# Round two-wheel robot chassis for rented class sets

**Why**

A firm rents sets of small robots to schools for lessons and contests. Pupils ram them into walls and each other, refit the sensors every week, and send them back worn. The firm needs a round, two-wheel robot chassis with its driver electronics, on which each class builds its own robot.

**Goals**
- It drives and turns on the spot on smooth indoor floors.
- A worn gear, motor or tyre, or a bent front part, can be replaced singly at a bench with hand tools.
- Pupils change the cells without tools.

**Targets**
- Volume: 3,000 a year
- Size, with sensor mounts: at most 220 long, 190 wide and 120 mm high
- Mass without cells: at most 500 g
- Payload on top: 0.5 kg
- Speed without load: at least 0.6 m/s
- Peak torque at each driven wheel: 0.19 N m
- Supply: 7.5 V from disposable AA cells; rechargeable AA cells must work too
- Factory cost without cells: at most €30

**Must fit**
- A standard servo on top: body 40 x 20 mm, lug holes 48.5 x 10 mm
- Three M18 barrel distance sensors, one looking ahead and one 30° to each side
- Line-sensor boards on M3 screws, low down in front, adjustable over at least 75 mm of width
- The firm's 12 V chargers, with a 5.5 x 2.1 mm barrel plug
- The firm's spare wheels, made for a 5.4 mm shaft with two flats 3.7 mm apart

**Maker**

A small sheet-metal and plastics shop. It will not pay for press dies for this product, and it assembles by hand at a bench.

## Design

## What the wheels must do

At the brief's limits the robot weighs 500 g, its cells about 125 g and the payload 500 g, which makes 11 N. I take 66 mm wheels. The torque target then gives 0.19 / 0.033 = 5.8 N at each rim, or 11.5 N together. That is about the whole weight, so on most floors the tyres slip before the motors stall. A speed of 0.6 m/s needs 174 rpm.

## Three contacts, and where the load may sit

Castors in front and behind would stop the robot from tipping. With four contacts, though, a drive wheel can lose its load at a floor joint. I use one ball castor at the tail, so at rest all three contacts stand on any floor. The axle lies 9 mm ahead of the top deck's centre and the castor 71 mm behind the axle.

The heavy things then belong behind the axle: the cells by 61 mm and the servo mount by 46 mm. I estimate the chassis's own centre of mass at 8 mm behind. The moment that holds the castor down is 445 x 8 + 125 x 61 + 500 x 46 = 34,000 g mm. With the payload's centre level with the deck, mass times height is about 60,000 g mm, so the castor lifts at 0.57 g of braking, and sooner under a taller load. The continuous torque, estimated at 0.05 N m a wheel, gives 0.29 g.

## A floor that folds up into walls

The usual frame is two flat plates on four posts, with a bracket for each motor. I take a sideways knock of 100 N on the top deck. Each 54 mm post then bends its M3 thread with 25 x 27 = 675 N mm, which is 500 MPa at the root.

Instead, the lower deck's sides fold up as walls 64 mm long. The same knock gives 50 x 27 / (64 x 1.5² / 6) = 56 MPa in them. The walls carry the gearmotors inside and the wheels outside. Their tops fold inward as flanges for the top deck.

The sheet is 1.5 mm aluminium 5052-H32. Steel of 1 mm would about double the decks' 175 g and break the mass limit. Acrylic cracks from its holes when rammed. With no press dies allowed, a turret punch cuts the decks with standard tools and nibbles the curved edges. Black paint covers them.

## Getting 0.19 N m from a small motor

A size 130 motor gives 2.1 mN m stalled and 24,000 rpm free. A 1:48 reduction would run at 500 rpm but give only about 0.08 N m. At 1:120 the wheel turns at 200 rpm, or 0.69 m/s. With an assumed efficiency of 75%, the torque is 2.1 x 120 x 0.75 = 189 mN m.

Ready-made gearmotors would save the moulds, but single gears for them are rarely sold, and the firm wants to replace single gears. So the gearbox is our own, and opens with two screws.

Four spur stages make the ratio: 30/9 x 36/12 x 36/10 x 30/9. On separate axes in a row they would put the motor 45 mm from the axle. I let the last three stages share one centre distance, 11.75 mm, so the gears stack on two lines and the motor lies 21.5 mm ahead. The gears are moulded acetal. At the stall the last mesh carries 190 / 9 = 21 N, and 21 / (4.3 x 0.6 x 0.29) = 28 MPa in the tooth roots.

## Where the cost aim decides the axle

A steel shaft in ball bearings would be stronger. The €30 aim decides for one acetal moulding, output gear and shaft together, running in a greased bore of the ABS case. A 2 mm steel pin carries its inner end. The gearbox is symmetrical about its middle, so one set of moulds serves both sides.

With the payload over the axle, a wheel carries 4.5 N. It bends the shaft 16.8 mm inside the wheel's middle plane, and 4.5 x 16.8 / 10 mm³ gives about 8 MPa. The price is that some 40 N on one wheel makes the shaft yield.

The motor sits in a socket of the inner case half, centred by its boss, and a nylon strap snaps over its tail. The rim is moulded ABS and pushes onto the shaft's flats without a screw. The tyre is natural rubber over a foam ring, stretched between the rim's lips.

## Front parts that take the knocks

The line-sensor plate could be one piece with the lower deck, but a bent nose would then scrap the walls too. It is a separate flat plate on two screws. Its two long slots let an M3 screw move 84 mm.

Three folded ring brackets hold the M18 sensors in 18.3 mm holes. They bolt into slots that repeat every 30° round the top deck's rim.

## Cells, board and leads

Five AA cells give 7.5 V, or 6 V when rechargeable. Their open holder lies at the tail, where the walls end and hands can reach in. The deck is 32 mm above the cells.

The driver board, 36 x 64 mm, lies behind the motors on four standoffs. It is to limit each motor to 1 A and make 5 V for controller, sensors and servo; of its parts, only four sockets are drawn. The toggle switch cuts the supply to both drives. Motors, cells and panel each have a plug. The panel's four leads pass through a clip and rise behind the left wall, away from the tyre. Sensor and servo leads come down through two slots in the top deck.

Motors, castor, holder, switch, jack, plugs, pins and screws are bought.

## Assembly and service

Steel clinch nuts and spacers go into the lower deck first, in holes masked from the paint. The gearmotors follow. Each goes in 8.65 mm inside its place, so that its shaft can enter the wall, and the motors' tails lie 8.8 mm apart, so the second has 0.15 mm to spare at each end. Folding can take that up, so a motor without a rear shaft is needed. Next come castor, board, holder, plugs and sensor plate, then the top deck with its switch, jack and brackets. The wheels are pushed on last.

To change a gear, the bench hand takes off the top deck (four screws) and the wheel, and unplugs the leads. The battery holder and the driver board (six screws) come out next, since the gearmotor must move inward through the board's place, and the board slides out backward from under the motor screws' ends. Two more screws free the gearmotor, which lifts out forward.

## Check against the brief

- **Volume, 3,000 a year:** the processes suit it, as no part needs a press die; the bench hours must still be counted.
- **Size:** met, 198.5 x 170 x 108 mm of 220 x 190 x 120 mm.
- **Mass:** met, 445 g without cells; 55 g remain for the board's undrawn parts and the changes named below.
- **Payload, 0.5 kg:** met at the servo mount only. At the deck's centre the castor lifts at 0.26 g, and about 30 mm ahead of it the robot tips at rest. The controller must therefore keep stops, and starts in reverse, to 0.2 g; a stop from 0.69 m/s then takes 0.35 s. At the deck's centre that is enough only while the payload's own centre lies less than about 35 mm above the deck. The firm must still be asked whether these limits will do.
- **Driving and turning on the spot:** met, with a motor for each wheel.
- **Speed:** 0.69 m/s at 6 V by calculation, before gear friction; to be tested.
- **Torque:** 0.19 N m by calculation with 6 V at the motor, with no margin; to be tested. Missed on rechargeable cells: the board's 0.2 ohm shunt alone cuts it to 189 x 6 / 6.2 = 183 mN m. A stronger motor or a higher ratio is needed.
- **Supply:** the holder takes both kinds of cell; the board's circuit is to be tested with them.
- **Cells without tools:** missed with a servo fitted, which hangs close over the middle cell and must be unscrewed first; not shown without one, as the jack's tags leave only 19 mm over the left cell. The holder must slide out backward by hand, held by a catch instead of its two screws; the catch must be tried in rammings, and the leads need slack.
- **Single replacement:** met, but slow for gears and motors, since the holder and the board come out first. A new motor needs its pinion pressed on and its leads soldered. The case screws cut their own thread in ABS, so how often a box can be reopened is to be tested.
- **Servo, M18 sensors, line sensors:** met, with an opening of 41 x 20.5 mm, lug holes at 48.5 x 10 mm, rings at 0° and 30° to each side, and 84 mm of travel for 75 mm.
- **Charger:** missed as yet, though the plug fits. Disposable cells can leak or burst when charged, and a link on the board, set by hand, could be left closed on them. The charging line therefore runs through a third pole of the cell plug, which the open holder leaves empty and only a sealed pack of rechargeable cells connects. The pack's size and its hold in the holder's place must be worked out; such packs add cost. Charging is also slow. At an estimated 0.27 A falling to 0.07 A, a 2 Ah set takes well over 8 hours.
- **Spare wheels:** to be tested. The shaft is 5.4 x 3.7 mm at its root but narrows by 0.14 mm to its end, so their grip and the depth of their hubs must be tried.
- **Cost:** not costed; parts, moulds and labour must be added up before release. The one-piece axle, plain bearings, single gearbox design and die-free sheet parts serve it.

Other weak spots: a fall onto one wheel will probably break the plastic axle, the wheels have no catch and pull off by hand, and the battery holder's rear corners stand 5 mm outside the top deck's circle. The tyres stand 6 mm outside it, so rammings reach the axle too. A steel shaft, a wheel catch and guards for tyres and holder must be worked out.

The model that follows still has the screwed-down holder, and no sealed pack. Both hold up its release: the pack because without it the firm's chargers charge nothing, the holder because the brief wants cells changed without tools. So do the torque and the axle.

design.py (build123d, millimetres) builds the pieces and their assembly, and ends with product, the parts list, where each made piece names the folder of its shop programs. Its other words: bodies: what moves as one, the first standing still; joins: how the copies of a body hold; joints: a tree, each at 0 in the pose drawn; holds_by: the pair that keeps a setting, or hand, or load; flexible: thin and springy; couples: gears, screws, belts and cables; rolls: how it runs on the floor; cables: drawn only; order: each copy with the way it comes from, and how far; show: about six seconds of the product at work; along: threaded on before the wire is fixed; carries: the load of its use; yearly: how many are made in a year; spec: the ratings, loads, sizes and flows of such a product; drives: what moves each axis; tools: tool points with their payload. Part 1 of 2:

FILE: design.py
"""Two-wheel round robot chassis. x points forward, y to the robot's left, z up."""
import math
from collections import namedtuple

from build123d import *


UP = (Align.CENTER, Align.CENTER, Align.MIN)
DOWN = (Align.CENTER, Align.CENTER, Align.MAX)
SIDES = (1, -1)  # left, right

# Sheet metal
SHEET = 1.5
BEND_R = 1.5
BEND_OUT = BEND_R + SHEET
M3 = 3
M3_HOLE = 3.2
SCREW_HOLE = 3.5  # takes up the punching and the coat

# Layout
WHEEL_D = 66
AXLE_X = 9
AXLE_Z = WHEEL_D / 2
TRACK = 139
GROUND_CLEARANCE = 18.5
DECK_GAP = 54
LOWER_FACE = GROUND_CLEARANCE + SHEET
TOP_UNDERSIDE = LOWER_FACE + DECK_GAP
TOP_FACE = TOP_UNDERSIDE + SHEET

# Top deck
DECK_D = 170
RIM_SLOTS = 12
RIM_SLOT_R = 75
RIM_SLOT_L = 33
RIM_SLOT_W = 3.8
SERVO_X = -37
SERVO_OPENING = (41, 20.5)  # takes a standard servo, 40 x 20
SERVO_HOLE_PITCH = (48.5, 10)  # standard servo lugs
SERVO_HOLE = 4.3
CABLE_SLOT = (46, 6.3)
CABLE_SLOT_Y = 20
ACCESSORY_HOLES = [(-2.3, -19.2), (36.8, -19.2), (-2.3, 25.8), (36.8, 25.8), (-2, -42), (46.4, -42), (3.4, -36),
                   (-2, 33), (1, 38), (14, 31.6), (42, 31.6), (46.6, 39), (47, 14.6)]
DECK_SCREWS = [(36, 45), (-17, 45), (36, -45), (-14, -45)]  # the rear pair is staggered, so the deck fits one way only
DECK_SCREW_HOLE = 4  # takes up the four bends of the lower deck
SWITCH_AT = (-35, 51)
SWITCH_HOLE = 6.4
JACK_AT = (-35, 34.5)
JACK_HOLE = 8.3

# Lower deck
NOSE_X, NOSE_R = -23, 100  # centre and radius of the front edge
TAIL_X, TAIL_R = -10, 75.5
HORN_R = 5
WHEEL_BAY = 73
BAY_Y = 51.3
WALL_L = 64
WALL_IN = 51
WALL_OUT = WALL_IN + SHEET
BEND_Y = WALL_IN - BEND_R
RELIEF_W, RELIEF_L = 1.5, 6  # bend reliefs at the ends of each wall
RELIEF_Y = 51.5
FLANGE_W = 13
CLINCH_HOLE, CLINCH_SHANK = 4.2, 0.9  # for the self-clinching steel nuts and spacers; the holes are masked for the coat
CLINCH_NUT_D, CLINCH_NUT_H, STANDOFF_D = 6.3, 1.5, 5.6
ARC_SLOT_W = 4
NOSE_SLOT_R, INNER_SLOT_R, TAIL_SLOT_R = 94.3, 80.5, 70.3
ARC_SLOTS = [  # centre x, radius, from, to (degrees)
    *[(NOSE_X, NOSE_SLOT_R, *span) for span in ((-37, -21.5), (-17, -2.5), (2.5, 17), (21.5, 37))],
    (NOSE_X, INNER_SLOT_R, -25.5, 25.5),
    *[(TAIL_X, TAIL_SLOT_R, *span) for span in ((111, 131.5), (138.5, 176), (184, 221.5), (228.5, 249))],
]
NOSE_HOLES = [(x, side * 26) for x in (45, 60) for side in SIDES]
AXLE_HOLE = 8.6

# Sensor plate
PLATE_REAR, PLATE_NOTCH, PLATE_FRONT = 79, 85.5, 113
PLATE_W = 99
PLATE_CORNER_R = 8
ARM_W = 10
ARM_X, ARM_Y = 63.8, 37
PLATE_SLOT_W = 3.7
LONG_SLOT_X = (92.5, 106.3)
LONG_SLOT_L = 88
SHORT_SLOT_X, SHORT_SLOT_Y, SHORT_SLOT_L = 83.5, 39.8, 8.4

# Ring bracket
BRACKET_W = 22.5
BRACKET_FOOT = 9.5
RING_Z = 21
RING_HOLE = 18.3  # takes an M18 barrel sensor
RING_SCREW_Z, RING_SCREW_PITCH = 10, 14
FOOT_HOLE_X = 6.2  # behind the face, so that the nuts clear the bend
FOOT_HOLE_PITCH = 16.5
BRACKET_BOLT_R = 74.7
BRACKET_SEATS = [(0, 0), (30, 6), (-30, -6)]  # angle of the rim slot, shift along it

# Gear train, greased: 30/9 x 36/12 x 36/10 x 30/9 = 120; the profile shifts bring the last three stages to one centre distance
Teeth = namedtuple("Teeth", "module count shift outside")
MOTOR_PINION, FIRST_WHEEL = Teeth(0.5, 9, 0.4, 5.8), Teeth(0.5, 30, -0.4, 15.55)  # the pinion passes through the motor's pilot bore
FIRST_PINION, SECOND_WHEEL = Teeth(0.5, 12, 0.35, 7.3), Teeth(0.5, 36, -0.8, 18.1)
SECOND_PINION, THIRD_WHEEL = Teeth(0.5, 10, 0.4, 6.3), Teeth(0.5, 36, 0.15, 19.1)
THIRD_PINION, OUTPUT_WHEEL = Teeth(0.6, 9, 0.35, 6.9), Teeth(0.6, 30, -0.25, 18.8)  # 28 MPa in the roots at the stall's 0.19 N m
PRESSURE_ANGLE = 20
DEDENDUM, ROOT_ROUND = 1.35, 0.55  # in modules; each gap ends in a full round, at least so high
BACKLASH = 0.1
TOOTH_CHAMFER = 0.25  # on the ends that enter the mesh
LAY_X = 11.75
MOTOR_X = LAY_X + MOTOR_PINION.module * (MOTOR_PINION.count + FIRST_WHEEL.count) / 2
# Gearbox levels are measured inward from the face that lies on the wall; each pair is the lower and the upper face
END_PLAY = 0.1
OUTPUT_LEVELS, THIRD_LEVELS, SECOND_LEVELS, FIRST_LEVELS = (1.7, 6), (6.7, 8.3), (9, 10.2), (11.1, 12.3)  # the four wheels
OUTPUT_Z, THIRD_Z = OUTPUT_LEVELS[0], 1.5  # where each gear begins
SECOND_Z, FIRST_Z = OUTPUT_LEVELS[1] + END_PLAY, THIRD_LEVELS[1] + END_PLAY
GEAR_HUB_D, GEAR_HUB_TOP = 4.2, 13  # long hubs keep the first and the second gear square
GATE_ROOM = 0.7  # the hubs' ends carry the gate scars, up to 0.5 high, and run free of the case
GATE_WELL_D, GATE_WELL_DEPTH = 2.4, 0.5  # sinks the scar on the faces that other gears sweep
THIRD_GATE_R, OUTPUT_GATE_R = 5, 4
PINION_FACE = 4
PINION_BORE = 1.98  # strains the hub by 1%; the shaft's knurl bites into it
OUTPUT_HOLLOW = (3.5, 6.5, 2.4)  # inner radius, outer radius, depth
PIN_D, PIN_L, PIN_Z = 2, 16, -0.5
PIN_END_PLAY = 0.4
PIN_BORE = 2.05
PRESS_BORE = 1.96
SHAFT_D, SHAFT_FLATS = 5.4, 3.7  # the standard TT wheel shaft
SHAFT_OUT = 8.5
SHAFT_FLAT_L = 6.8
SHAFT_CORE = 1.4
JOURNAL_D, JOURNAL_PLAY = 5.42, 0.1  # the greased case is the shaft's bearing: 0.6 MPa at 0.05 m/s with the payload

# Gearbox
DRAFT = 0.6
BOX_TAIL, BOX_NOSE = -11.8, 31.3
BOX_H = 23
BOX_T = 14
SEAM = BOX_T / 2
BOX_CORNER_R = 1.5
BOX_WALL, BOX_FLOOR = 1.4, 1.3
BOX_FILLET = BOX_WALL / 2  # in the inside corners
NOSE_PANEL_W, NOSE_PANEL_DEPTH = 11, 0.15
MOUNT_X = -9
MOUNT_HOLES = [(MOUNT_X, side * 8.75) for side in SIDES]  # M3 at 17.5, the standard of TT gearmotors
NUT_FLATS, NUT_H = 5.5, 2.4
CRADLE_PLAY, CRADLE_WALL, CRADLE_H = 0.1, 1.1, 2  # half a hexagon keeps each mounting nut from turning
MOUNT_POST_R = 2.7
CASE_SCREWS = [(27.5, side * 7.6) for side in SIDES]
CASE_SCREW_SEAT = 5.4
HEAD_RECESS_D = 4.6
CASE_SCREW_PILOT = 1.65
PEGS = [(20, side * 9.3) for side in SIDES]
PEG_D, PEG_L, PEG_POST_R = 1.6, 2, 1.9
BEARING_BOSS_D, PIN_BOSS_D, BOSS_H = 8, 4.2, 1.5  # both reach into the wall
PIN_BOSS_HOLE = 5
HUB_WELL_D, WELL_CAP_D, WELL_CAP_TOP = 5, 7.2, 15  # room for the gears' hubs
THRUST_COLLAR_D, COLLAR_FILLET = 7, 0.25  # round each well; the wheel's face runs on it
PIN_CAP_D, PIN_CAP_TOP = 4, 17
TAIL_LUG_L, TAIL_LUG_W, TAIL_LUG_T, TAIL_LUG_HOLE = 4.7, 5, 2.4, 2.6
SOCKET_END = 29.6
SOCKET_WALL = 1.2
SOCKET_FILLET = SOCKET_WALL / 2  # in its inside corners
SOCKET_PLAY = 0.2
SEAT_D, SEAT_BORE = 10, 7.4  # the bore stands clear of the pinion
PILOT_BORE, PILOT_L = 6.14, 1.8  # centres the motor by its bearing boss
CRUSH_RIB_W, CRUSH_RIB_Y, CRUSH = 0.3, 4.2, 0.03  # six ribs grip the can, and keep it from rocking
BARB_Z, BARB_L, BARB_W, BARB_H = 22.4, 1.3, 3.4, 0.7
RIB_END, RIB_W, RIB_TOP = 19.6, 4, 31.8
RIB_HEAD_L, RIB_HEAD_W, RIB_HEAD_TOP = 1.4, 4.8, 32.3

# Motor, size 130
MOTOR_Z = 18
MOTOR_D, MOTOR_FLATS = 20.1, 15.1
CAN_L, CAP_L = 20, 5
MOTOR_BOSS_D, FRONT_BOSS_H, REAR_BOSS_H = 6.1, 1.6, 2
MOTOR_SHAFT_D, FRONT_SHAFT_L, REAR_SHAFT_L = 2, 9, 3.6
KNURL_D, KNURL_RIDGES = 2.04, 8  # under the pinion
PINION_Z = MOTOR_Z - FRONT_SHAFT_L  # pressed on until the anvil meets the shaft's end
TAG_Y, TAG_Z = 5.5, 22.2
MOTOR_END = MOTOR_Z + CAN_L + CAP_L
SOCKET_FLAT = MOTOR_FLATS / 2 + SOCKET_PLAY / 2 + SOCKET_WALL

# Motor strap
STRAP_Z = 19.8
STRAP_GAP, STRAP_PRELOAD = 0.4, 0.25  # a pad is drawn into the motor's cap: the plate bows, and seats the motor with about 10 N
STRAP_L = MOTOR_END + STRAP_GAP - STRAP_Z
STRAP_W, STRAP_T = 7.3, 1.5
STRAP_END_L, STRAP_END_T = BARB_Z - STRAP_Z, 1.9
STRAP_PLATE_D, STRAP_PLATE_T = 16, 1.3
STRAP_RING_D, STRAP_RING_H = 9.4, 0.8
STRAP_WINDOW = (BARB_W + 0.3, BARB_L + 0.1)

# Wheel; z runs outward from its middle plane
WHEEL_TURN = 40
RIM_HALF = 13.2
LIP_R, LIP_T = 26, 1.4
BED_R, BED_HALF = 24.6, 11.6
BARREL_R = 23.1
SPOKES = 5
SPOKE_FACE, SPOKE_BACK, SPOKE_KNEE = 12.9, 6, 19
SPOKE_WALL, STAR_WALL = 1.3, 1.5  # the spokes are hollow behind
SPOKE_FILLET = 0.5  # in their inside corners; a larger one would sink the face
WINDOW_APEX, WINDOW_R, WINDOW_DRAFT = 7.8, 8, 4
DISH_R, DISH_FLOOR = 9.3, 9.2
CAP_R, CAP_TOP = 4.6, 10.2
DIMPLE_R = 14
HUB_R, HUB_END = 4.2, -16.2
HUB_ROUND_GRIP, HUB_FLAT_GRIP = 0.03, 0.06  # a push fit for the hand
HUB_CORE = 2.7
HUB_DEPTH = WALL_IN + SHAFT_OUT - TRACK / 2 - HUB_END
TYRE_HALF = 13
CARCASS_R, CARCASS_T = 32.2, 2
BEAD_IN = 9.6
TYRE_STRETCH = 0.8  # the beads are drawn free, and stretch 3% over the rim
TREAD_PITCHES = 30
BLOCK_L = 5
TREAD_ROWS = [(2.3, 2.5, 0.9, 20), (5.8, 2.5, 1.1, -20), (9.8, 3.7, 0, -10)]  # across, width, lead, skew
LINER_R, LINER_WALL, LINER_W = 30.5, 6.5, 19  # drawn free; rim and tyre squeeze it

# Ball castor
CASTOR_X = -62
CASTOR_BALL = 15
CASTOR_PITCH = 38
CASTOR_CUP_D, CASTOR_FLANGE_D, CASTOR_FLANGE_T = 26, 32, 1.5
CASTOR_HOLES = [(CASTOR_X, side * CASTOR_PITCH / 2) for side in SIDES]

# Battery holder for five AA cells, 14.5 x 50.5; it is sold and drawn empty
HOLDER_X = -52
HOLDER_L, HOLDER_W, HOLDER_H, HOLDER_WALL, HOLDER_FLOOR = 58, 78.5, 15.5, 1.5, 2.5
CELL_D, CELL_PITCH = 14.5, 15.4
CELL_Z = HOLDER_FLOOR + CELL_D / 2
CELLS = [(k * CELL_PITCH, 1 if k % 2 else -1) for k in range(-2, 3)]  # place across, end that has the spring
STUD_D, STUD_H = 5, 0.9
EYELET_D, EYELET_T, EYELET_SINK = 5, 0.5, 0.6  # the eyelets lie under the wall's face
LINK_STAPLE = (1.6, 2.4, 5)
# The springs are drawn free; a cell leaves them 3.6, with their turns nested, and takes about 8 N
SPRING_L, SPRING_TURNS, SPRING_WIRE, SPRING_BASE_R, SPRING_TIP_R = 11, 4.5, 0.6, 5, 2.1
SPRING_SEATS = [Location((end * (HOLDER_L / 2 - HOLDER_WALL), y, CELL_Z), (0, -90 * end, 0)) for y, end in CELLS]
LEAD_HOLE, LEAD_HOLE_AT = 1.8, (HOLDER_WALL + 1.1 - HOLDER_L / 2, -2 * CELL_PITCH)  # the black lead leaves through the floor
SINK_D, SINK_DEPTH = 6.3, 0.2  # takes the head of ISO 7046 M3, and keeps it off the cell
SPACER_L = 4.5
HOLDER_Z = LOWER_FACE + SPACER_L
HOLDER_HOLES = [(HOLDER_X, side * 2 * CELL_PITCH) for side in SIDES]
HOLDER_SPACERS = HOLDER_HOLES + [(HOLDER_X + end * 21, 0) for end in SIDES]  # two take the screws, two carry the tray's ends

# Toggle switch M6 and charging jack M8
SWITCH_CASE = (13.2, 7.9, 9.7)
SWITCH_BUSH, SWITCH_PIVOT, SWITCH_LEVER, SWITCH_TILT = 8.5, 6.5, 11, 12.5
SWITCH_TAG_PITCH, TAG_L = 4.7, 4.2
SWITCH_WASHER_T = 0.8
JACK_BODY_D, JACK_BODY_L, JACK_THREAD_L = 10, 9.7, 5
JACK_TAG_Y = 3.7

BOARD_X = -3
BOARD_L, BOARD_W, BOARD_T = 36, 64, 1.6
BOARD_CORNER_R = 2
BOARD_HOLES = [(x, side * y) for x, y in ((-14, 28), (14, 20)) for side in SIDES]  # the front pair leaves the gearmotors room to go in
STANDOFF_L = 6.5
BOARD_Z = LOWER_FACE + STANDOFF_L
STANDOFFS = [(BOARD_X + x, y) for x, y in BOARD_HOLES]
Series = namedtuple("Series", "pitch ends depth height mated hole")
PH, XH = Series(2, 1.9, 4.5, 6, 8, 0.75), Series(2.5, 2.4, 5.75, 7, 9.8, 1)  # JST, for 2 A and 3 A
SOCKETS = {  # series, poles in a row across the robot, place
    "cells": (XH, 3, (-14.5, 16.75)), "panel": (XH, 4, (-6.5, 24.5)), "left": (PH, 2, (11.5, 11)), "right": (PH, 2, (11.5, -11))}

# Adhesive clip that keeps the panel's leads off the tyre
CLIP_AT = (-32, 46)
CLIP_BASE, CLIP_WALL, CLIP_BORE = 10, 1, 4
CLIP_Z = CLIP_WALL + CLIP_BORE / 2


# ---------------------------------------------------------------- frame

def make_top_deck():
    with BuildPart() as deck:
        with BuildSketch():
            Circle(DECK_D / 2)
            with PolarLocations(RIM_SLOT_R, RIM_SLOTS):
                SlotOverall(RIM_SLOT_L, RIM_SLOT_W, rotation=90, mode=Mode.SUBTRACT)
            with Locations((SERVO_X, 0)):
                Rectangle(*SERVO_OPENING, mode=Mode.SUBTRACT)
                with GridLocations(*SERVO_HOLE_PITCH, 2, 2):
                    Circle(SERVO_HOLE / 2, mode=Mode.SUBTRACT)
                with GridLocations(0, 2 * CABLE_SLOT_Y, 1, 2):
                    SlotOverall(*CABLE_SLOT, mode=Mode.SUBTRACT)
        extrude(amount=SHEET)
        with Locations(*ACCESSORY_HOLES):
            Hole(M3_HOLE / 2)
        with Locations(*DECK_SCREWS):
            Hole(DECK_SCREW_HOLE / 2)
        with Locations(SWITCH_AT):
            Hole(SWITCH_HOLE / 2)
        with Locations(JACK_AT):
            Hole(JACK_HOLE / 2)
    return deck.part


def make_lower_deck():
    height = SHEET + DECK_GAP
    with BuildPart() as deck:
        with BuildSketch() as floor:
            with Locations((NOSE_X, 0)):
                Circle(NOSE_R)
            with Locations((AXLE_X + WHEEL_BAY / 2, 0)):
                Rectangle(NOSE_R, 2 * NOSE_R, align=(Align.MIN, Align.CENTER), mode=Mode.INTERSECT)
            with BuildSketch():
                with Locations((TAIL_X, 0)):
                    Circle(TAIL_R)
                with Locations((AXLE_X - WHEEL_BAY / 2, 0)):
                    Rectangle(TAIL_R, 2 * TAIL_R, align=(Align.MAX, Align.CENTER), mode=Mode.INTERSECT)
            fillet(floor.vertices().filter_by(lambda v: abs(v.Y) > WALL_OUT), HORN_R)
            with Locations((AXLE_X, 0)):
                Rectangle(WHEEL_BAY, 2 * BAY_Y)
                with GridLocations(WALL_L + RELIEF_W, 2 * RELIEF_Y, 2, 2):
                    SlotOverall(RELIEF_L, RELIEF_W, rotation=90, mode=Mode.SUBTRACT)
                with GridLocations(0, 2 * (BEND_Y + BEND_OUT), 1, 2):
                    Rectangle(WALL_L, 2 * BEND_OUT, mode=Mode.SUBTRACT)
            for x, radius, start, end in ARC_SLOTS:
                SlotArc(Edge.make_circle(radius, Plane((x, 0, 0)), start, end), ARC_SLOT_W, mode=Mode.SUBTRACT)
        extrude(amount=SHEET)
        with Locations(*NOSE_HOLES):
            Hole(M3_HOLE / 2)
        with Locations(*CASTOR_HOLES, *HOLDER_SPACERS, *STANDOFFS):
            Hole(CLINCH_HOLE / 2)
        # Both walls, folded up, with their flanges folded in
        with BuildSketch(Plane.YZ.offset(AXLE_X)):
            with Locations((0, height / 2)):
                RectangleRounded(2 * WALL_OUT, height, BEND_OUT)
                RectangleRounded(2 * WALL_IN, height - 2 * SHEET, BEND_R, mode=Mode.SUBTRACT)
            Rectangle(2 * BEND_Y, height, mode=Mode.SUBTRACT)
            with Locations((0, height)):
                Rectangle(2 * (WALL_OUT - FLANGE_W), height, mode=Mode.SUBTRACT)
        extrude(amount=WALL_L / 2, both=True)
        with Locations(*[(x, y, height - SHEET) for x, y in DECK_SCREWS]):
            Cylinder(CLINCH_HOLE / 2, SHEET, align=UP, mode=Mode.SUBTRACT)
        with Locations(Plane((AXLE_X, 0, AXLE_Z - GROUND_CLEARANCE), x_dir=(1, 0, 0), z_dir=(0, 1, 0))):
            Hole(AXLE_HOLE / 2)
            with Locations((LAY_X, 0)):
                Hole(PIN_BOSS_HOLE / 2)
            with Locations(*MOUNT_HOLES):
                Hole(SCREW_HOLE / 2)
    return deck.part


def make_sensor_plate():
    behind = (Align.MAX, Align.CENTER)
    with BuildPart() as plate:
        with BuildSketch() as outline:
            with Locations((PLATE_FRONT, 0)):
                Rectangle(PLATE_FRONT - PLATE_REAR, PLATE_W, align=behind)
            fillet(outline.vertices().group_by(Axis.X)[-1], PLATE_CORNER_R)
            with Locations((PLATE_NOTCH, 0)):
                Rectangle(ARM_W, 2 * ARM_Y - ARM_W, align=behind, mode=Mode.SUBTRACT)
            with Locations(*[(PLATE_REAR, side * ARM_Y) for side in SIDES]):
                Rectangle(PLATE_REAR - ARM_X, ARM_W, align=behind)
            with Locations(*[(ARM_X, side * ARM_Y) for side in SIDES]):
                Circle(ARM_W / 2)
                Circle(M3_HOLE / 2, mode=Mode.SUBTRACT)
            with Locations(*[(x, 0) for x in LONG_SLOT_X]):
                SlotOverall(LONG_SLOT_L, PLATE_SLOT_W, rotation=90, mode=Mode.SUBTRACT)
            with Locations(*[(SHORT_SLOT_X, side * SHORT_SLOT_Y) for side in SIDES]):
                SlotOverall(SHORT_SLOT_L, PLATE_SLOT_W, rotation=90, mode=Mode.SUBTRACT)
        extrude(amount=SHEET)
    return plate.part


def make_ring_bracket():
    """The upright's outer face lies on x = 0, the foot behind it."""
    with BuildPart() as bracket:
        with BuildSketch(Plane.XZ) as section:
            Polygon((-BRACKET_FOOT, 0), (0, 0), (0, RING_Z), (-SHEET, RING_Z), (-SHEET, SHEET), (-BRACKET_FOOT, SHEET), align=None)
            fillet(section.vertices().sort_by_distance((0, 0, 0))[0], BEND_OUT)
            fillet(section.vertices().sort_by_distance((-SHEET, SHEET, 0))[0], BEND_R)
        extrude(amount=BRACKET_W / 2, both=True)
        with BuildSketch(Plane.YZ):
            with Locations((0, RING_Z)):
                Circle(BRACKET_W / 2)
        extrude(amount=-SHEET)
        with Locations(Plane.YZ):
            with Locations((0, RING_Z)):
                Hole(RING_HOLE / 2)
            with Locations(*[(side * RING_SCREW_PITCH / 2, RING_SCREW_Z) for side in SIDES]):
                Hole(M3_HOLE / 2)
        with Locations((-FOOT_HOLE_X, 0)):
            with GridLocations(0, FOOT_HOLE_PITCH / 2, 1, 3):
                Hole(M3_HOLE / 2)
    return bracket.part


# ---------------------------------------------------------------- moulded shapes

def spread(length):
    """What the draft adds over a length."""
    return length * math.tan(math.radians(DRAFT))


def level(z, way, x=0):
    """The plane at a level, facing up or down."""
    return Plane((x, 0, z), x_dir=(1, 0, 0), z_dir=(0, 0, way))


def drafted(outline, plane, length, angle=DRAFT):
    """The outline extruded from a plane, its walls leaning in by the draft."""
    with BuildPart() as body:
        extrude(outline, length, dir=(0, 0, 1))
        draft(body.faces().filter_by(Plane.XY, reverse=True), Plane.XY, angle)
    return plane * body.part


def rounded_outline(length, width, radius, at=(0, 0), rotation=0):
    with BuildSketch() as outline:
        with Locations(at):
            RectangleRounded(length, width, radius, rotation) if radius else Rectangle(length, width, rotation)
    return outline.sketch


def flatted(diameter, flats):
    """A circle with two flats, which face x."""
    with BuildSketch() as outline:
        Circle(diameter / 2)
        Rectangle(flats, 2 * diameter, mode=Mode.INTERSECT)
    return outline.sketch


def inside_corners(room, mouth):
    """The edges of a hollow at which two walls meet at over 30 degrees; its mouth is the first or the last face along z."""
    normals, opening = {}, room.faces().sort_by(Axis.Z)[mouth]
    for face in room.faces():
        for edge in face.edges():
            normals.setdefault(edge, []).append(face.normal_at(edge @ 0.5))
    return [edge for edge, pair in normals.items() if pair[0].get_angle(pair[-1]) > 30 and edge not in opening.edges()]


def core_pin(diameter, depth):
    """The room of a drafted pin that stands on z = 0 and has the diameter at its tip."""
    with BuildPart() as pin:
        Cone(diameter / 2 + spread(depth), diameter / 2, depth, align=UP)
    return pin.part


# ---------------------------------------------------------------- gears

def gear_outline(teeth, tooth_at):
    """Involute teeth with full round roots, one of them pointing at the angle tooth_at."""
    alpha, step = math.radians(PRESSURE_ANGLE), 2 * math.pi / teeth.count
    pitch, tip = teeth.module * teeth.count / 2, teeth.outside / 2
    base = pitch * math.cos(alpha)
    root = pitch + teeth.module * (teeth.shift - DEDENDUM)
    foot = max(base, root + ROOT_ROUND * teeth.module)
    thickness = teeth.module * (math.pi / 2 + 2 * teeth.shift * math.tan(alpha)) - BACKLASH / 2

    def flank(radius, side, turn=0):
        angle = math.acos(min(base / radius, 1))
        at = turn + side * (thickness / (2 * pitch) + (math.tan(alpha) - alpha) - (math.tan(angle) - angle))
        return radius * math.cos(at), radius * math.sin(at)

    with BuildLine() as tooth:  # and the gap after it
        for side in SIDES:
            ThreePointArc(*[flank(radius, side) for radius in (foot, (foot + tip) / 2, tip)])
        ThreePointArc(flank(tip, -1), (tip, 0), flank(tip, 1))
        ThreePointArc(flank(foot, 1), flank(root, 0, step / 2), flank(foot, -1, step))
    with BuildSketch() as outline:
        make_face([edge.rotate(Axis.Z, tooth_at + k * 360 / teeth.count) for k in range(teeth.count) for edge in tooth.edges()])
    return outline.sketch


def toothed(teeth, tooth_at, low, high):
    """A toothed disc between two levels, its teeth chamfered at their lower end."""
    tip = teeth.outside / 2
    with BuildPart() as disc:
        extrude(Plane.XY.offset(low) * gear_outline(teeth, tooth_at), high - low, dir=(0, 0, 1))
        with BuildSketch(Plane.XZ):
            Polygon((tip - 2 * TOOTH_CHAMFER, low - TOOTH_CHAMFER), (tip + TOOTH_CHAMFER, low - TOOTH_CHAMFER), (tip + TOOTH_CHAMFER, low + 2 * TOOTH_CHAMFER), align=None)
        revolve(axis=Axis.Z, mode=Mode.SUBTRACT)
    return disc.part


def gate_well():
    """The room of the dimple that a pin gate stands in, down from z = 0."""
    with BuildPart() as well:
        Cone(GATE_WELL_D / 2 - 0.2, GATE_WELL_D / 2, GATE_WELL_DEPTH, align=DOWN)
    return well.part


def stepped_gear(pinion, wheel, start, levels, top, on_lay_pin):
    """A pinion under a wheel, and a hub up to the top. Gears on the lay pin turn a gap toward the axle, the others a tooth toward the lay pin."""
    phase = lambda teeth: 180 + 180 / teeth.count if on_lay_pin else 0
    with BuildPart() as gear:
        add(toothed(pinion, phase(pinion), start, levels[0]))
        add(toothed(wheel, phase(wheel), *levels))
        if top > levels[1]:
            with Locations((0, 0, levels[1])):
                add(core_pin(GEAR_HUB_D, top - levels[1]))
        Hole(PIN_BORE / 2, depth=2 * top)
        with Locations(level(top, 1), level(start, -1)):
            Cone(PIN_BORE / 2, PIN_BORE / 2 + 0.2, 0.3, align=DOWN, mode=Mode.SUBTRACT)
    return gear.part


def make_first_gear():
    return stepped_gear(FIRST_PINION, FIRST_WHEEL, FIRST_Z, FIRST_LEVELS, GEAR_HUB_TOP, on_lay_pin=True)


def make_second_gear():
    return stepped_gear(SECOND_PINION, SECOND_WHEEL, SECOND_Z, SECOND_LEVELS, GEAR_HUB_TOP, on_lay_pin=False)


def make_third_gear():
    top = THIRD_LEVELS[1]
    with BuildPart() as gear:
        add(stepped_gear(THIRD_PINION, THIRD_WHEEL, THIRD_Z, THIRD_LEVELS, top, on_lay_pin=True))
        with Locations((THIRD_GATE_R, 0, top)):
            add(gate_well(), mode=Mode.SUBTRACT)
    return gear.part


def make_motor_pinion():
    with BuildPart() as pinion:
        add(toothed(MOTOR_PINION, 180, 0, PINION_FACE))
        Hole(PINION_BORE / 2)
        with Locations((0, 0, PINION_FACE)):
            Cone(PINION_BORE / 2, PINION_BORE / 2 + 0.2, 0.3, align=DOWN, mode=Mode.SUBTRACT)
    return pinion.part


def make_output_gear():
    top, shoulder = OUTPUT_LEVELS[1], SHAFT_FLAT_L - SHAFT_OUT
    with BuildPart() as gear:
        add(drafted(flatted(SHAFT_D, SHAFT_FLATS), level(shoulder, -1), SHAFT_FLAT_L))
        chamfer(gear.edges().group_by(Axis.Z)[0], 0.3)
        with Locations(level(OUTPUT_Z, -1)):
            add(core_pin(JOURNAL_D, OUTPUT_Z - shoulder))
        add(toothed(OUTPUT_WHEEL, WHEEL_TURN, *OUTPUT_LEVELS))
        with BuildSketch(Plane.XZ):
            inner, outer, depth = OUTPUT_HOLLOW
            Polygon((inner, OUTPUT_Z), (outer, OUTPUT_Z), (outer - 0.3, OUTPUT_Z + depth), (inner + 0.3, OUTPUT_Z + depth), align=None)
        revolve(axis=Axis.Z, mode=Mode.SUBTRACT)
        with Locations((0, 0, -SHAFT_OUT)):
            add(core_pin(SHAFT_CORE, SHAFT_FLAT_L), mode=Mode.SUBTRACT)
        with Locations((0, 0, top)):
            Hole(PRESS_BORE / 2, top - PIN_Z)
            Cone(PRESS_BORE / 2, PRESS_BORE / 2 + 0.3, 0.3, align=DOWN, mode=Mode.SUBTRACT)
        with Locations((OUTPUT_GATE_R, 0, top)):
            add(gate_well(), mode=Mode.SUBTRACT)
    return gear.part


# ---------------------------------------------------------------- gearbox

def case_outline(inset=0):
    return rounded_outline(BOX_NOSE - BOX_TAIL - 2 * inset, BOX_H - 2 * inset, max(BOX_CORNER_R - inset, 0.5), ((BOX_TAIL + BOX_NOSE) / 2, 0))


def gear_room(way, screw_post_r):
    """The hollow of one case half, from the seam along way, with a post in each corner and at each peg."""
    depth = SEAM - BOX_FLOOR
    floor = level(SEAM + way * depth, -way)
    posts = [(x, y, -1, MOUNT_POST_R) for x, y in MOUNT_HOLES] + [(x, y, 1, screw_post_r) for x, y in CASE_SCREWS]
    with BuildPart() as room:
        add(drafted(case_outline(BOX_WALL), level(SEAM, way), depth))
        for x, y, end, radius in posts:
            post = rounded_outline(4 * radius, 4 * radius, radius, (x + end * radius, y + math.copysign(radius, y)))
            add(drafted(post, floor, depth), mode=Mode.SUBTRACT)
        with Locations(floor):
            with Locations(*PEGS):
                Cone(PEG_POST_R + spread(depth), PEG_POST_R, depth, align=UP, mode=Mode.SUBTRACT)
        fillet(inside_corners(room.part, mouth=0 if way > 0 else -1), BOX_FILLET)
    return room.part


def make_gear_case():
    """The half that lies on the wall, and carries the output shaft."""
    with BuildPart() as case:
        add(drafted(case_outline(), level(SEAM, -1), SEAM))
        add(drafted(rounded_outline(2 * TAIL_LUG_L, TAIL_LUG_W, 1.5), level(SEAM, -1, BOX_TAIL), TAIL_LUG_T))
        add(gear_room(-1, HEAD_RECESS_D / 2 + 1.1), mode=Mode.SUBTRACT)
        with Locations((0, 0, -BOSS_H)):
            Cylinder(BEARING_BOSS_D / 2, BOSS_H + OUTPUT_Z - END_PLAY, align=UP)
            with Locations((LAY_X, 0)):
                Cylinder(PIN_BOSS_D / 2, BOSS_H + THIRD_Z - END_PLAY, align=UP)
        chamfer(case.edges().group_by(Axis.Z)[0], 0.3)
        with Locations(level(OUTPUT_Z - END_PLAY, -1)):  # the bearing tapers as the journal does
            bore = JOURNAL_D + JOURNAL_PLAY
            add(core_pin(bore, BOSS_H + OUTPUT_Z - END_PLAY), mode=Mode.SUBTRACT)
            Cone(bore / 2 + 0.3, bore / 2, 0.3, align=UP, mode=Mode.SUBTRACT)
        with Locations((LAY_X, 0, THIRD_Z - END_PLAY)):
            CounterSinkHole(PIN_D / 2, PIN_D / 2 + 0.3, THIRD_Z - END_PLAY - PIN_Z, 90)
        with Locations((BOX_TAIL - TAIL_LUG_L / 2, 0)):
            Hole(TAIL_LUG_HOLE / 2)
        with Locations(*CASE_SCREWS):
            add(core_pin(HEAD_RECESS_D, CASE_SCREW_SEAT), mode=Mode.SUBTRACT)
            Hole(1.2)
        with Locations(level(SEAM, -1)):
            with Locations(*MOUNT_HOLES):
                add(core_pin(M3_HOLE, SEAM), mode=Mode.SUBTRACT)
            with Locations(*PEGS):
                add(core_pin(PEG_D, SEAM - BOX_FLOOR), mode=Mode.SUBTRACT)
    return case.part


def nut_cradles():
    """The inner half of a hexagon round each mounting nut."""
    inside = (NUT_FLATS + CRADLE_PLAY) / 2
    with BuildSketch() as outline:
        with Locations(*MOUNT_HOLES):
            RegularPolygon(inside + CRADLE_WALL, 6, major_radius=False)
            RegularPolygon(inside, 6, major_radius=False, mode=Mode.SUBTRACT)
        with Locations((BOX_TAIL + 0.5, 0)):
            Rectangle(-BOX_TAIL, 2 * MOUNT_HOLES[0][1] - 1, align=(Align.MIN, Align.CENTER), mode=Mode.INTERSECT)
    return outline.sketch


def crush_ribs():
    """Two ribs on each flat of the socket and one in each round, with a lead-in at the mouth."""
    length = SOCKET_END - BOX_T - 1.5
    with BuildPart() as rib:  # its crest lies on x = 0
        for z, width, back in ((0, CRUSH_RIB_W + 2 * spread(length), 0), (length, CRUSH_RIB_W, 0), (length + 1.2, CRUSH_RIB_W, 0.35)):
            with BuildSketch(Plane((back, 0, z))):
                Rectangle(0.6 - back, width, align=(Align.MIN, Align.CENTER))
        loft(ruled=True)
    with BuildPart() as ribs:
        with PolarLocations(MOTOR_FLATS / 2 - CRUSH, 2):
            with GridLocations(0, 2 * CRUSH_RIB_Y, 1, 2):
                add(rib.part)
        with PolarLocations(MOTOR_D / 2 - CRUSH, 2, 90):
            add(rib.part)
    return ribs.part


def motor_room(bore, depth):
    """The hollow of the socket, which has the bore's size at its floor."""
    with BuildPart() as room:
        add(drafted(flatted(*(size + 2 * spread(depth) for size in bore)), level(SOCKET_END, -1, MOTOR_X), depth))
        fillet(inside_corners(room.part, mouth=-1), SOCKET_FILLET)
    return room.part


def make_motor_case():
    """The inner half, with the socket for the motor."""
    roof, socket_l = BOX_T - BOX_FLOOR, SOCKET_END - BOX_T
    socket_base = level(BOX_T, 1, MOTOR_X)
    bore = MOTOR_D + SOCKET_PLAY, MOTOR_FLATS + SOCKET_PLAY
    with BuildPart() as case:
        add(drafted(case_outline(), level(SEAM, 1), SEAM))
        add(gear_room(1, 2.3), mode=Mode.SUBTRACT)
        add(drafted(flatted(*(size + 2 * SOCKET_WALL for size in bore)), socket_base, socket_l))
        add(motor_room(bore, socket_l), mode=Mode.SUBTRACT)
        with Locations(socket_base):
            Cone(SEAT_D / 2, SEAT_D / 2 - spread(MOTOR_Z - BOX_T), MOTOR_Z - BOX_T, align=UP)
            add(crush_ribs())
        with Locations((MOTOR_X, 0, roof)):
            add(core_pin(SEAT_BORE, MOTOR_Z - PILOT_L - roof), mode=Mode.SUBTRACT)
        with Locations((MOTOR_X, 0, MOTOR_Z)):
            CounterSinkHole(PILOT_BORE / 2, PILOT_BORE / 2 + 0.3, PILOT_L, 90)
        # A cap for each pin, with a well for the hub of the gear under it, and a collar that holds that gear by its wheel
        foot = GEAR_HUB_TOP + GATE_ROOM
        for x, bore_d, wheel_top in ((0, PIN_BORE, SECOND_LEVELS[1]), (LAY_X, PIN_D, FIRST_LEVELS[1])):
            with Locations((x, 0, BOX_T)):
                add(core_pin(WELL_CAP_D, WELL_CAP_TOP - BOX_T))
                add(core_pin(PIN_CAP_D, PIN_CAP_TOP - BOX_T))
            with Locations(level(roof, -1, x)):
                add(core_pin(THRUST_COLLAR_D, roof - wheel_top - END_PLAY))
            fillet(case.edges().sort_by_distance((x - THRUST_COLLAR_D / 2, 0, roof))[0], COLLAR_FILLET)
            with Locations((x, 0, wheel_top)):
                add(core_pin(HUB_WELL_D, foot - wheel_top), mode=Mode.SUBTRACT)
            with Locations((x, 0, foot)):
                add(core_pin(bore_d, PIN_Z + PIN_L + PIN_END_PLAY - foot), mode=Mode.SUBTRACT)
                Cone(bore_d / 2 + 0.3, bore_d / 2, 0.3, align=UP, mode=Mode.SUBTRACT)
        extrude(Plane.XY.offset(BOX_T) * nut_cradles(), CRADLE_H, dir=(0, 0, 1))
        with BuildSketch(Plane.XZ):  # the sunk panel in the nose
            floor = BOX_NOSE - NOSE_PANEL_DEPTH
            Polygon((floor, SEAM), (BOX_NOSE + 1, SEAM), (BOX_NOSE + 1, BOX_T), (floor - spread(SEAM), BOX_T), align=None)
        extrude(amount=NOSE_PANEL_W / 2, both=True, mode=Mode.SUBTRACT)
        with Locations(level(SEAM, 1)):
            with Locations(*MOUNT_HOLES):
                add(core_pin(M3_HOLE, SEAM), mode=Mode.SUBTRACT)
            with Locations(*CASE_SCREWS):
                add(core_pin(CASE_SCREW_PILOT, roof + 0.3 - SEAM), mode=Mode.SUBTRACT)
        with Locations(*[(x, y, SEAM) for x, y in PEGS]):
            Cone(PEG_D / 2 - 0.1, PEG_D / 2, PEG_L, align=DOWN)
        # A barb for the strap on each flat, and the rib that stops the strap's front end
        flat, sunk = SOCKET_FLAT - spread(BARB_Z - BOX_T), SOCKET_FLAT - SOCKET_WALL / 2
        with BuildSketch(Plane.XZ):
            for side in SIDES:
                corners = (sunk, 0), (flat + BARB_H, 0), (flat + BARB_H, 0.3), (flat - 0.05, BARB_L), (sunk, BARB_L)
                Polygon(*[(MOTOR_X + side * x, BARB_Z + z) for x, z in corners[::side]], align=None)
        extrude(amount=BARB_W / 2, both=True)
        with Locations((MOTOR_X + sunk, 0, BOX_T)):
            corner = (Align.MIN, Align.CENTER, Align.MIN)
            Box(RIB_TOP - MOTOR_X - sunk, RIB_W, RIB_END - BOX_T, align=corner)
            Box(RIB_HEAD_TOP - MOTOR_X - sunk, RIB_HEAD_W, RIB_HEAD_L, align=corner)
    return case.part


def make_motor_strap():
    """A stirrup round the motor's tail; each leg has a window for its barb."""
    inside = 2 * SOCKET_FLAT
    with BuildPart() as strap:
        add(drafted(rounded_outline(inside + 2 * STRAP_T, STRAP_W, 0), Plane.XY, STRAP_L + STRAP_PLATE_T))
        fillet(strap.edges().group_by(Axis.Z)[-1].filter_by(Axis.Y), 1)
        Box(inside + 2 * STRAP_END_T, STRAP_W + 0.3, STRAP_END_L, align=UP)
        add(drafted(rounded_outline(inside, 2 * STRAP_W, 0), Plane.XY, STRAP_L), mode=Mode.SUBTRACT)
        with Locations((0, 0, STRAP_L)):
            Cylinder(STRAP_PLATE_D / 2, STRAP_PLATE_T, align=UP)
            Cylinder(STRAP_RING_D / 2, STRAP_PLATE_T + STRAP_RING_H, align=UP)
            Cylinder(MOTOR_BOSS_D / 2 + 1.1, STRAP_GAP + STRAP_PRELOAD, align=DOWN)
        with Locations(level(STRAP_L - STRAP_GAP - STRAP_PRELOAD, -1)):
            CounterSinkHole(MOTOR_BOSS_D / 2 + 0.05, MOTOR_BOSS_D / 2 + 0.3, counter_sink_angle=90)
        with Locations((0, 0, STRAP_END_L)):
            Box(2 * inside, *STRAP_WINDOW, align=UP, mode=Mode.SUBTRACT)
    return strap.part


def make_motor_can():
    with BuildPart() as can:
        extrude(flatted(MOTOR_D, MOTOR_FLATS), CAN_L)
        fillet(can.edges().group_by(Axis.Z)[0], 0.9)
        Cylinder(MOTOR_BOSS_D / 2, FRONT_BOSS_H, align=DOWN)
        fillet(can.edges().group_by(Axis.Z)[0], 0.3)
        Hole(MOTOR_SHAFT_D / 2 + 0.02)
        with Locations((0, 0, CAN_L)):  # notches of the tabs that hold the cap
            with GridLocations(0, MOTOR_D, 1, 2):
                Box(3, 1, 2, align=DOWN, mode=Mode.SUBTRACT)
    return can.part


def make_motor_cap():
    with BuildPart() as cap:
        with Locations((0, 0, CAN_L)):
            Cylinder(MOTOR_D / 2, CAP_L, align=UP)
        fillet(cap.edges().group_by(Axis.Z)[-1], 3)
        Box(MOTOR_FLATS, 2 * MOTOR_D, CAN_L + CAP_L, align=UP, mode=Mode.INTERSECT)
        with Locations((0, 0, CAN_L + CAP_L)):
            Cylinder(MOTOR_BOSS_D / 2, REAR_BOSS_H, align=UP)
        Hole(MOTOR_SHAFT_D / 2 + 0.02)
    return cap.part


def make_motor_tags():
    with BuildPart() as tags:
        with BuildSketch(Plane.YZ.offset(MOTOR_FLATS / 2)):
            with Locations(*[(side * TAG_Y, TAG_Z) for side in SIDES]):
                RectangleRounded(3, 2.2, 0.8)
                SlotOverall(1.6, 0.9, mode=Mode.SUBTRACT)
        extrude(amount=0.4)
    return tags.part


def make_motor_shaft():
    with BuildPart() as shaft:
        with Locations((0, 0, -FRONT_SHAFT_L)):
            Cylinder(MOTOR_SHAFT_D / 2, FRONT_SHAFT_L + CAN_L + CAP_L + REAR_SHAFT_L, align=UP)
        chamfer(shaft.edges().filter_by(GeomType.CIRCLE), 0.2)
        with Locations((0, 0, PINION_FACE / 2 - FRONT_SHAFT_L)):
            with PolarLocations(KNURL_D / 2 - 0.1, KNURL_RIDGES, 180 / KNURL_RIDGES):
                Cylinder(0.1, PINION_FACE - 1)
    return shaft.part


# ---------------------------------------------------------------- wheel

def spoke_windows(grown):
    """The five gaps between the spokes, which open toward the outside."""
    size = 2 * DIMPLE_R
    outline = rounded_outline(size + 2 * grown, size + 2 * grown, WINDOW_R + grown, (WINDOW_APEX + size / math.sqrt(2), 0), 45)
    window = drafted(outline, level(RIM_HALF, -1), RIM_HALF - SPOKE_BACK + 1, WINDOW_DRAFT)
    return [window.rotate(Axis.Z, (k + 0.5) * 360 / SPOKES) for k in range(SPOKES)]


def hub_with_ribs(top):
    """The hub and its five ribs, up to a level."""
    with BuildPart() as rib:
        for z, reach in ((-SPOKE_BACK, HUB_R + 0.5), (SPOKE_BACK, DISH_R + 1.3), (SPOKE_FACE, DISH_R + 1.3)):
            with BuildSketch(Plane.XY.offset(z)):
                Rectangle(reach, 1.1 + 2 * spread(z), align=(Align.MIN, Align.CENTER))
        loft(ruled=True)
    with BuildPart() as hub:
        with Locations((0, 0, HUB_END)):
            Cone(HUB_R, HUB_R + spread(SPOKE_FACE - HUB_END), SPOKE_FACE - HUB_END, align=UP)
        with PolarLocations(0, SPOKES, 180 / SPOKES):
            add(rib.part)
        split(bisect_by=Plane.XY.offset(top), keep=Keep.BOTTOM)
    return hub.part


def spoke_hollow():
    """Cores the spokes and the dish out from behind."""
    under_dish, under_face = DISH_FLOOR - STAR_WALL, SPOKE_FACE - STAR_WALL
    with BuildPart() as hollow:
        with BuildSketch(Plane.XZ) as section:
            Polygon((0, SPOKE_BACK), (SPOKE_KNEE + 2.2, SPOKE_BACK), (SPOKE_KNEE + 2, SPOKE_BACK + 3), (SPOKE_KNEE - 0.6, under_face),
                    (DISH_R + 0.7, under_face), (CAP_R + 2.8, under_dish), (0, under_dish), align=None)
            fillet(section.vertices().filter_by(lambda v: v.X > CAP_R and v.Y > SPOKE_BACK + 1), 2 * SPOKE_FILLET)
        revolve(axis=Axis.Z)
        add(spoke_windows(SPOKE_WALL), mode=Mode.SUBTRACT)
        fillet(inside_corners(hollow.part, mouth=0), SPOKE_FILLET)
        add(hub_with_ribs(under_face + 1), mode=Mode.SUBTRACT)
    return hollow.part


def make_rim():
    spoke_end, core_l = BARREL_R + 0.9, DISH_FLOOR - STAR_WALL - HUB_END
    with BuildPart() as rim:
        with BuildSketch(Plane.XZ):  # the star, with its dish and centre cap
            with BuildLine():
                Polyline((DISH_R, SPOKE_FACE), (SPOKE_KNEE, SPOKE_FACE), (spoke_end, SPOKE_BACK + 2.4), (spoke_end, SPOKE_BACK), (0, SPOKE_BACK),
                         (0, CAP_TOP), (CAP_R - 0.4, CAP_TOP), (CAP_R, DISH_FLOOR), (CAP_R + 1, DISH_FLOOR))
                RadiusArc((CAP_R + 1, DISH_FLOOR), (DISH_R, SPOKE_FACE), -5)
            make_face()
        revolve(axis=Axis.Z)
        add(spoke_windows(0), mode=Mode.SUBTRACT)
        add(spoke_hollow(), mode=Mode.SUBTRACT)
        add(hub_with_ribs(SPOKE_BACK))
        with BuildSketch(Plane.XZ):  # the barrel, with a lip at each end
            lip = RIM_HALF - LIP_T
            Polygon((LIP_R, -RIM_HALF), (LIP_R, -lip), (BED_R, -BED_HALF), (BED_R, BED_HALF), (LIP_R, lip), (LIP_R, RIM_HALF), (BED_R + 0.3, RIM_HALF),
                    (BED_R, lip + 0.7), (BARREL_R + 0.3, lip + 0.5), (BARREL_R, SPOKE_BACK), (BARREL_R + spread(SPOKE_BACK + RIM_HALF), -RIM_HALF), align=None)
        revolve(axis=Axis.Z)
        with Locations((0, 0, SPOKE_FACE)):
            with PolarLocations(DIMPLE_R, SPOKES):
                Cone(0.5, 0.8, 0.4, align=DOWN, mode=Mode.SUBTRACT)
        # The socket grips the shaft's flats, its rounds centre it, and its floor stops on the shaft's end
        socket = SHAFT_D - HUB_ROUND_GRIP, SHAFT_FLATS - HUB_FLAT_GRIP
        add(drafted(flatted(*socket), level(HUB_END, 1), HUB_DEPTH), mode=Mode.SUBTRACT)
        chamfer(rim.faces().sort_by(Axis.Z)[0].inner_wires().edges(), 0.4)
        with Locations((0, 0, HUB_END)):
            add(core_pin(HUB_CORE, core_l), mode=Mode.SUBTRACT)
    return rim.part

def tyre_section():
    bead, inner, lip = BED_R - TYRE_STRETCH, CARCASS_R - CARCASS_T, RIM_HALF - LIP_T
    with BuildSketch(Plane.XZ) as section:
        with BuildLine():
            Polyline((CARCASS_R, BED_HALF), (CARCASS_R, 0.5), (CARCASS_R + 0.4, 0.3), (CARCASS_R + 0.4, 0), (inner, 0), (inner, BEAD_IN))
            RadiusArc((inner, BEAD_IN), (inner - 1.2, BEAD_IN + 1.2), -1.2)
            Polyline((inner - 1.2, BEAD_IN + 1.2), (bead, BEAD_IN), (bead, BED_HALF), (LIP_R + 0.05, lip), (LIP_R + 0.05, TYRE_HALF - 0.4))
            ThreePointArc((LIP_R + 0.05, TYRE_HALF - 0.4), (LIP_R + 2.5, TYRE_HALF), (CARCASS_R - 1.4, TYRE_HALF - 0.3))
            RadiusArc((CARCASS_R - 1.4, TYRE_HALF - 0.3), (CARCASS_R, BED_HALF), 2)
        make_face()
        mirror(about=Plane.XZ)
    return section.sketch


def make_tyre():
    with BuildPart() as blocks:  # one pitch of the tread: six slanted blocks
        with BuildSketch(Plane.YZ.offset(CARCASS_R - 0.7)):
            for across, width, lead, skew in TREAD_ROWS:
                slant = width / 2 * math.tan(math.radians(skew))
                corners = [(lead + end * BLOCK_L / 2 + edge * slant, across + edge * width / 2) for end, edge in ((-1, -1), (1, -1), (1, 1), (-1, 1))]
                for side in SIDES:
                    Polygon(*[(side * y, side * z) for y, z in corners], align=None)
        extrude(amount=2)
        Cylinder(WHEEL_D / 2, 2 * TYRE_HALF, rotation=(0, 0, 180), mode=Mode.INTERSECT)
    with BuildPart() as tyre:
        revolve(tyre_section(), Axis.Z)
        with PolarLocations(0, TREAD_PITCHES, 2):
            add(blocks.part)
    return tyre.part


def make_tyre_liner():
    with BuildPart() as liner:
        Cylinder(LINER_R, LINER_W)
        Hole(LINER_R - LINER_WALL)
    return liner.part


# ---------------------------------------------------------------- bought units

def make_castor_cup():
    """The flange lies on z = 0, the ball hangs below."""
    centre, mouth = CASTOR_BALL / 2 - GROUND_CLEARANCE, 3.5 - GROUND_CLEARANCE
    with BuildPart() as cup:
        with BuildSketch():
            Circle(CASTOR_FLANGE_D / 2)
            with GridLocations(0, CASTOR_PITCH, 1, 2):
                Circle(5)
            make_hull()
            with GridLocations(0, CASTOR_PITCH, 1, 2):
                Circle(M3_HOLE / 2 + 0.1, mode=Mode.SUBTRACT)
        extrude(amount=-CASTOR_FLANGE_T)
        with BuildSketch(Plane.XZ):
            with BuildLine():
                Polyline((CASTOR_CUP_D / 2, -6), (CASTOR_CUP_D / 2, 0), (0, 0), (0, mouth), (CASTOR_BALL / 2, mouth))
                RadiusArc((CASTOR_BALL / 2, mouth), (CASTOR_CUP_D / 2, -6), -11)
            make_face()
        revolve(axis=Axis.Z)
        with Locations((0, 0, centre)):
            Sphere(CASTOR_BALL / 2 + 0.05, mode=Mode.SUBTRACT)
    return cup.part


def make_castor_ball():
    with BuildPart() as ball:
        Sphere(CASTOR_BALL / 2)
    return ball.part


def make_holder_tray():
    room = HOLDER_L - 2 * HOLDER_WALL
    with BuildPart() as tray:
        Box(HOLDER_L, HOLDER_W, HOLDER_H, align=UP)
        fillet(tray.edges().filter_by(Axis.X).group_by(Axis.Z)[-1], 6)
        with BuildSketch(Plane.YZ):  # a trough for each cell
            with Locations(*[(y, CELL_Z + HOLDER_H / 2) for y, _ in CELLS]):
                SlotCenterToCenter(HOLDER_H, CELL_D, rotation=90)
        extrude(amount=room / 2, both=True, mode=Mode.SUBTRACT)
        with BuildSketch(Plane.XZ):  # the ribs between them dip, to leave room for fingers
            Polygon((-room / 2, HOLDER_H), (-room / 2 + 12, 7), (room / 2 - 12, 7), (room / 2, HOLDER_H), align=None)
        extrude(amount=2 * CELL_PITCH, both=True, mode=Mode.SUBTRACT)
        with Locations(*[(0, y, HOLDER_FLOOR) for _, y in HOLDER_HOLES]):
            CounterSinkHole(M3_HOLE / 2, SINK_D / 2 + SINK_DEPTH, counter_sink_angle=90)
        with Locations((*LEAD_HOLE_AT, CELL_Z)):
            Cylinder(LEAD_HOLE / 2, CELL_Z, align=DOWN, mode=Mode.SUBTRACT)
        with Locations(*[Location((end * HOLDER_L / 2, y, CELL_Z), (0, 90 * end, 0)) for y, _ in CELLS for end in SIDES]):
            CounterBoreHole(1.25, EYELET_D / 2 + 0.2, EYELET_SINK, HOLDER_WALL)
        add(holder_links(), mode=Mode.SUBTRACT)
    return tray.part


def holder_links():
    """Four wires put the cells in series: each runs from a spring, under a staple on the rib, to the stud beside it."""
    wall = HOLDER_L / 2 - HOLDER_WALL
    with BuildPart() as links:
        for y, end in CELLS[1:]:
            with Locations(Location((end * (wall - 0.1), y - CELL_PITCH / 2, CELL_Z), (90, 0, 0))):
                Cylinder(SPRING_WIRE / 2, CELL_PITCH - STUD_D + 1)
            with Locations((end * (wall - LINK_STAPLE[0] / 2), y - CELL_PITCH / 2, CELL_Z)):
                Box(*LINK_STAPLE)
    return links.part


def spring_tail():
    """The straight end of a spring, which its stud is closed on."""
    with BuildPart() as tail:
        with Locations(Location((0.5, 0, STUD_H / 2), (0, 90, 0))):
            Cylinder(0.25, SPRING_BASE_R - 0.4, align=UP)
    return tail.part


def make_holder_contacts():
    wall, shank = HOLDER_L / 2 - HOLDER_WALL, HOLDER_WALL - EYELET_SINK
    with BuildPart() as contacts:
        with Locations(*[Location((end * wall, y, CELL_Z), (0, -90 * end, 0)) for y, _ in CELLS for end in SIDES]):
            Cylinder(STUD_D / 2, STUD_H, align=UP)
            Cylinder(1.25, shank, align=DOWN)
            with Locations((0, 0, -shank)):
                Cylinder(EYELET_D / 2, EYELET_T, align=DOWN)
                Cylinder(1, EYELET_T, align=DOWN, mode=Mode.SUBTRACT)
        with Locations(*[Location((-end * (wall - SPRING_WIRE / 2 - 0.02), y, CELL_Z), (0, 90, 0)) for y, end in CELLS[:-1]]):
            Torus(STUD_D / 2 + 0.2, SPRING_WIRE / 2)  # the link's eye
        add(holder_links())
        with Locations(*SPRING_SEATS):
            add(spring_tail(), mode=Mode.SUBTRACT)
    return contacts.part


def make_holder_spring():
    taper = math.degrees(math.atan((SPRING_BASE_R - SPRING_TIP_R) / SPRING_L))
    coil = Helix(pitch=SPRING_L / SPRING_TURNS, height=SPRING_L, radius=SPRING_BASE_R, center=(0, 0, SPRING_WIRE / 2), cone_angle=-taper)
    with BuildPart() as spring:
        with BuildSketch(Plane(coil @ 0, z_dir=coil % 0)):
            Circle(SPRING_WIRE / 2)
        sweep(path=coil, is_frenet=True)
        add(spring_tail())
    return spring.part


def solder_tag():
    """A tag with an eye, hanging from z = 0, its faces toward x."""
    with BuildPart() as tag:
        Box(0.5, 2.2, TAG_L, align=DOWN)
        fillet(tag.edges().filter_by(Axis.X).group_by(Axis.Z)[0], 0.8)
        with Locations(Location((0, 0, 1.4 - TAG_L), (0, 90, 0))):
            Hole(0.6)
    return tag.part


def make_switch_bush():
    with BuildPart() as bush:
        Box(*SWITCH_CASE[:2], 0.6, align=DOWN)
        Cylinder(3, SWITCH_BUSH, align=UP)
        chamfer(bush.edges().group_by(Axis.Z)[-1], 0.4)
        with Locations((0, 0, SWITCH_PIVOT - 2.3)):
            Cylinder(2.2, SWITCH_BUSH, align=UP, mode=Mode.SUBTRACT)
    return bush.part


def make_switch_case():
    length, width, height = SWITCH_CASE
    with BuildPart() as case:
        with Locations((0, 0, -0.6)):
            Box(length - 0.4, width - 0.4, height - 0.6, align=DOWN)
        chamfer(case.edges().group_by(Axis.Z)[0], 0.5)
    return case.part


def make_switch_tags():
    with BuildPart() as tags:
        with Locations((0, 0, -SWITCH_CASE[2])):
            with GridLocations(SWITCH_TAG_PITCH, 0, 3, 1):
                add(solder_tag())
    return tags.part


def make_switch_lever():
    with BuildPart() as lever:
        Sphere(2.15)
        Cone(1, 1.45, SWITCH_LEVER, align=UP)
        fillet(lever.edges().group_by(Axis.Z)[-1], 1)
    return lever.part


def make_switch_washer():
    with BuildPart() as washer:
        Cylinder(6, SWITCH_WASHER_T / 2, align=UP)
        Cylinder(5, SWITCH_WASHER_T, align=UP)
        Hole(SWITCH_HOLE / 2)
    return washer.part


def make_jack_body():
    """Takes the standard 5.5 x 2.1 barrel plug."""
    with BuildPart() as jack:
        Cylinder(JACK_BODY_D / 2, JACK_BODY_L, align=DOWN)
        Cylinder(4, JACK_THREAD_L, align=UP)
        chamfer(jack.edges().group_by(Axis.Z)[-1], 0.4)
        with Locations((0, 0, JACK_THREAD_L)):
            Hole(2.85, 9.5)
        with Locations((0, 0, JACK_THREAD_L - 9.5)):
            Cylinder(1, 7.5, align=UP)
            with Locations((0, 0, 7.5)):
                Sphere(1)
    return jack.part


def make_jack_tags():
    with BuildPart() as tags:
        with Locations((0, 0, -JACK_BODY_L), *[Location((0, side * JACK_TAG_Y, -JACK_BODY_L), (0, 0, 90)) for side in SIDES]):
            add(solder_tag())
    return tags.part


def make_driver_board():
    with BuildPart() as board:
        with BuildSketch():
            RectangleRounded(BOARD_L, BOARD_W, BOARD_CORNER_R)
        extrude(amount=BOARD_T)
        with Locations(*BOARD_HOLES):
            Hole(M3_HOLE / 2)
        for series, poles, at in SOCKETS.values():
            with Locations(at):
                with GridLocations(0, series.pitch, 1, poles):
                    Hole(series.hole / 2)
    return board.part


def jst_socket(name):
    series, poles, _ = SOCKETS[name]
    width = poles * series.pitch + series.ends
    with BuildPart() as socket:
        with Locations((0.55, 0)):
            Box(series.depth, width, series.height, align=UP)
            with Locations((0, 0, 1)):
                Box(series.depth - 1, width - 1, series.height, align=UP, mode=Mode.SUBTRACT)
                with Locations((0.25 - series.depth / 2, 0)):
                    Box(1, 1.2, series.height, align=UP, mode=Mode.SUBTRACT)  # keyway
        with GridLocations(0, series.pitch, 1, poles):
            Cylinder(0.32, 3.4, align=DOWN)
    return socket.part


def jst_plug(name):
    series, poles, _ = SOCKETS[name]
    width = poles * series.pitch + series.ends
    with BuildPart() as plug:
        with Locations((0.55, 0, 1)):
            Box(series.depth - 0.96, width - 0.96, series.height - 1, align=UP)
            with Locations((0.5 - series.depth / 2, 0)):
                Box(1, 1, series.height - 1, align=UP)  # key
        with Locations((0.55, 0, series.height)):
            Box(series.depth, width - 0.1, series.mated - series.height, align=UP)
    return plug.part


def make_board_socket():
    return jst_socket("left")


def make_cell_socket():
    return jst_socket("cells")


def make_panel_socket():
    return jst_socket("panel")


def make_lead_plug():
    return jst_plug("left")


def make_cell_plug():
    return jst_plug("cells")


def make_panel_plug():
    return jst_plug("panel")
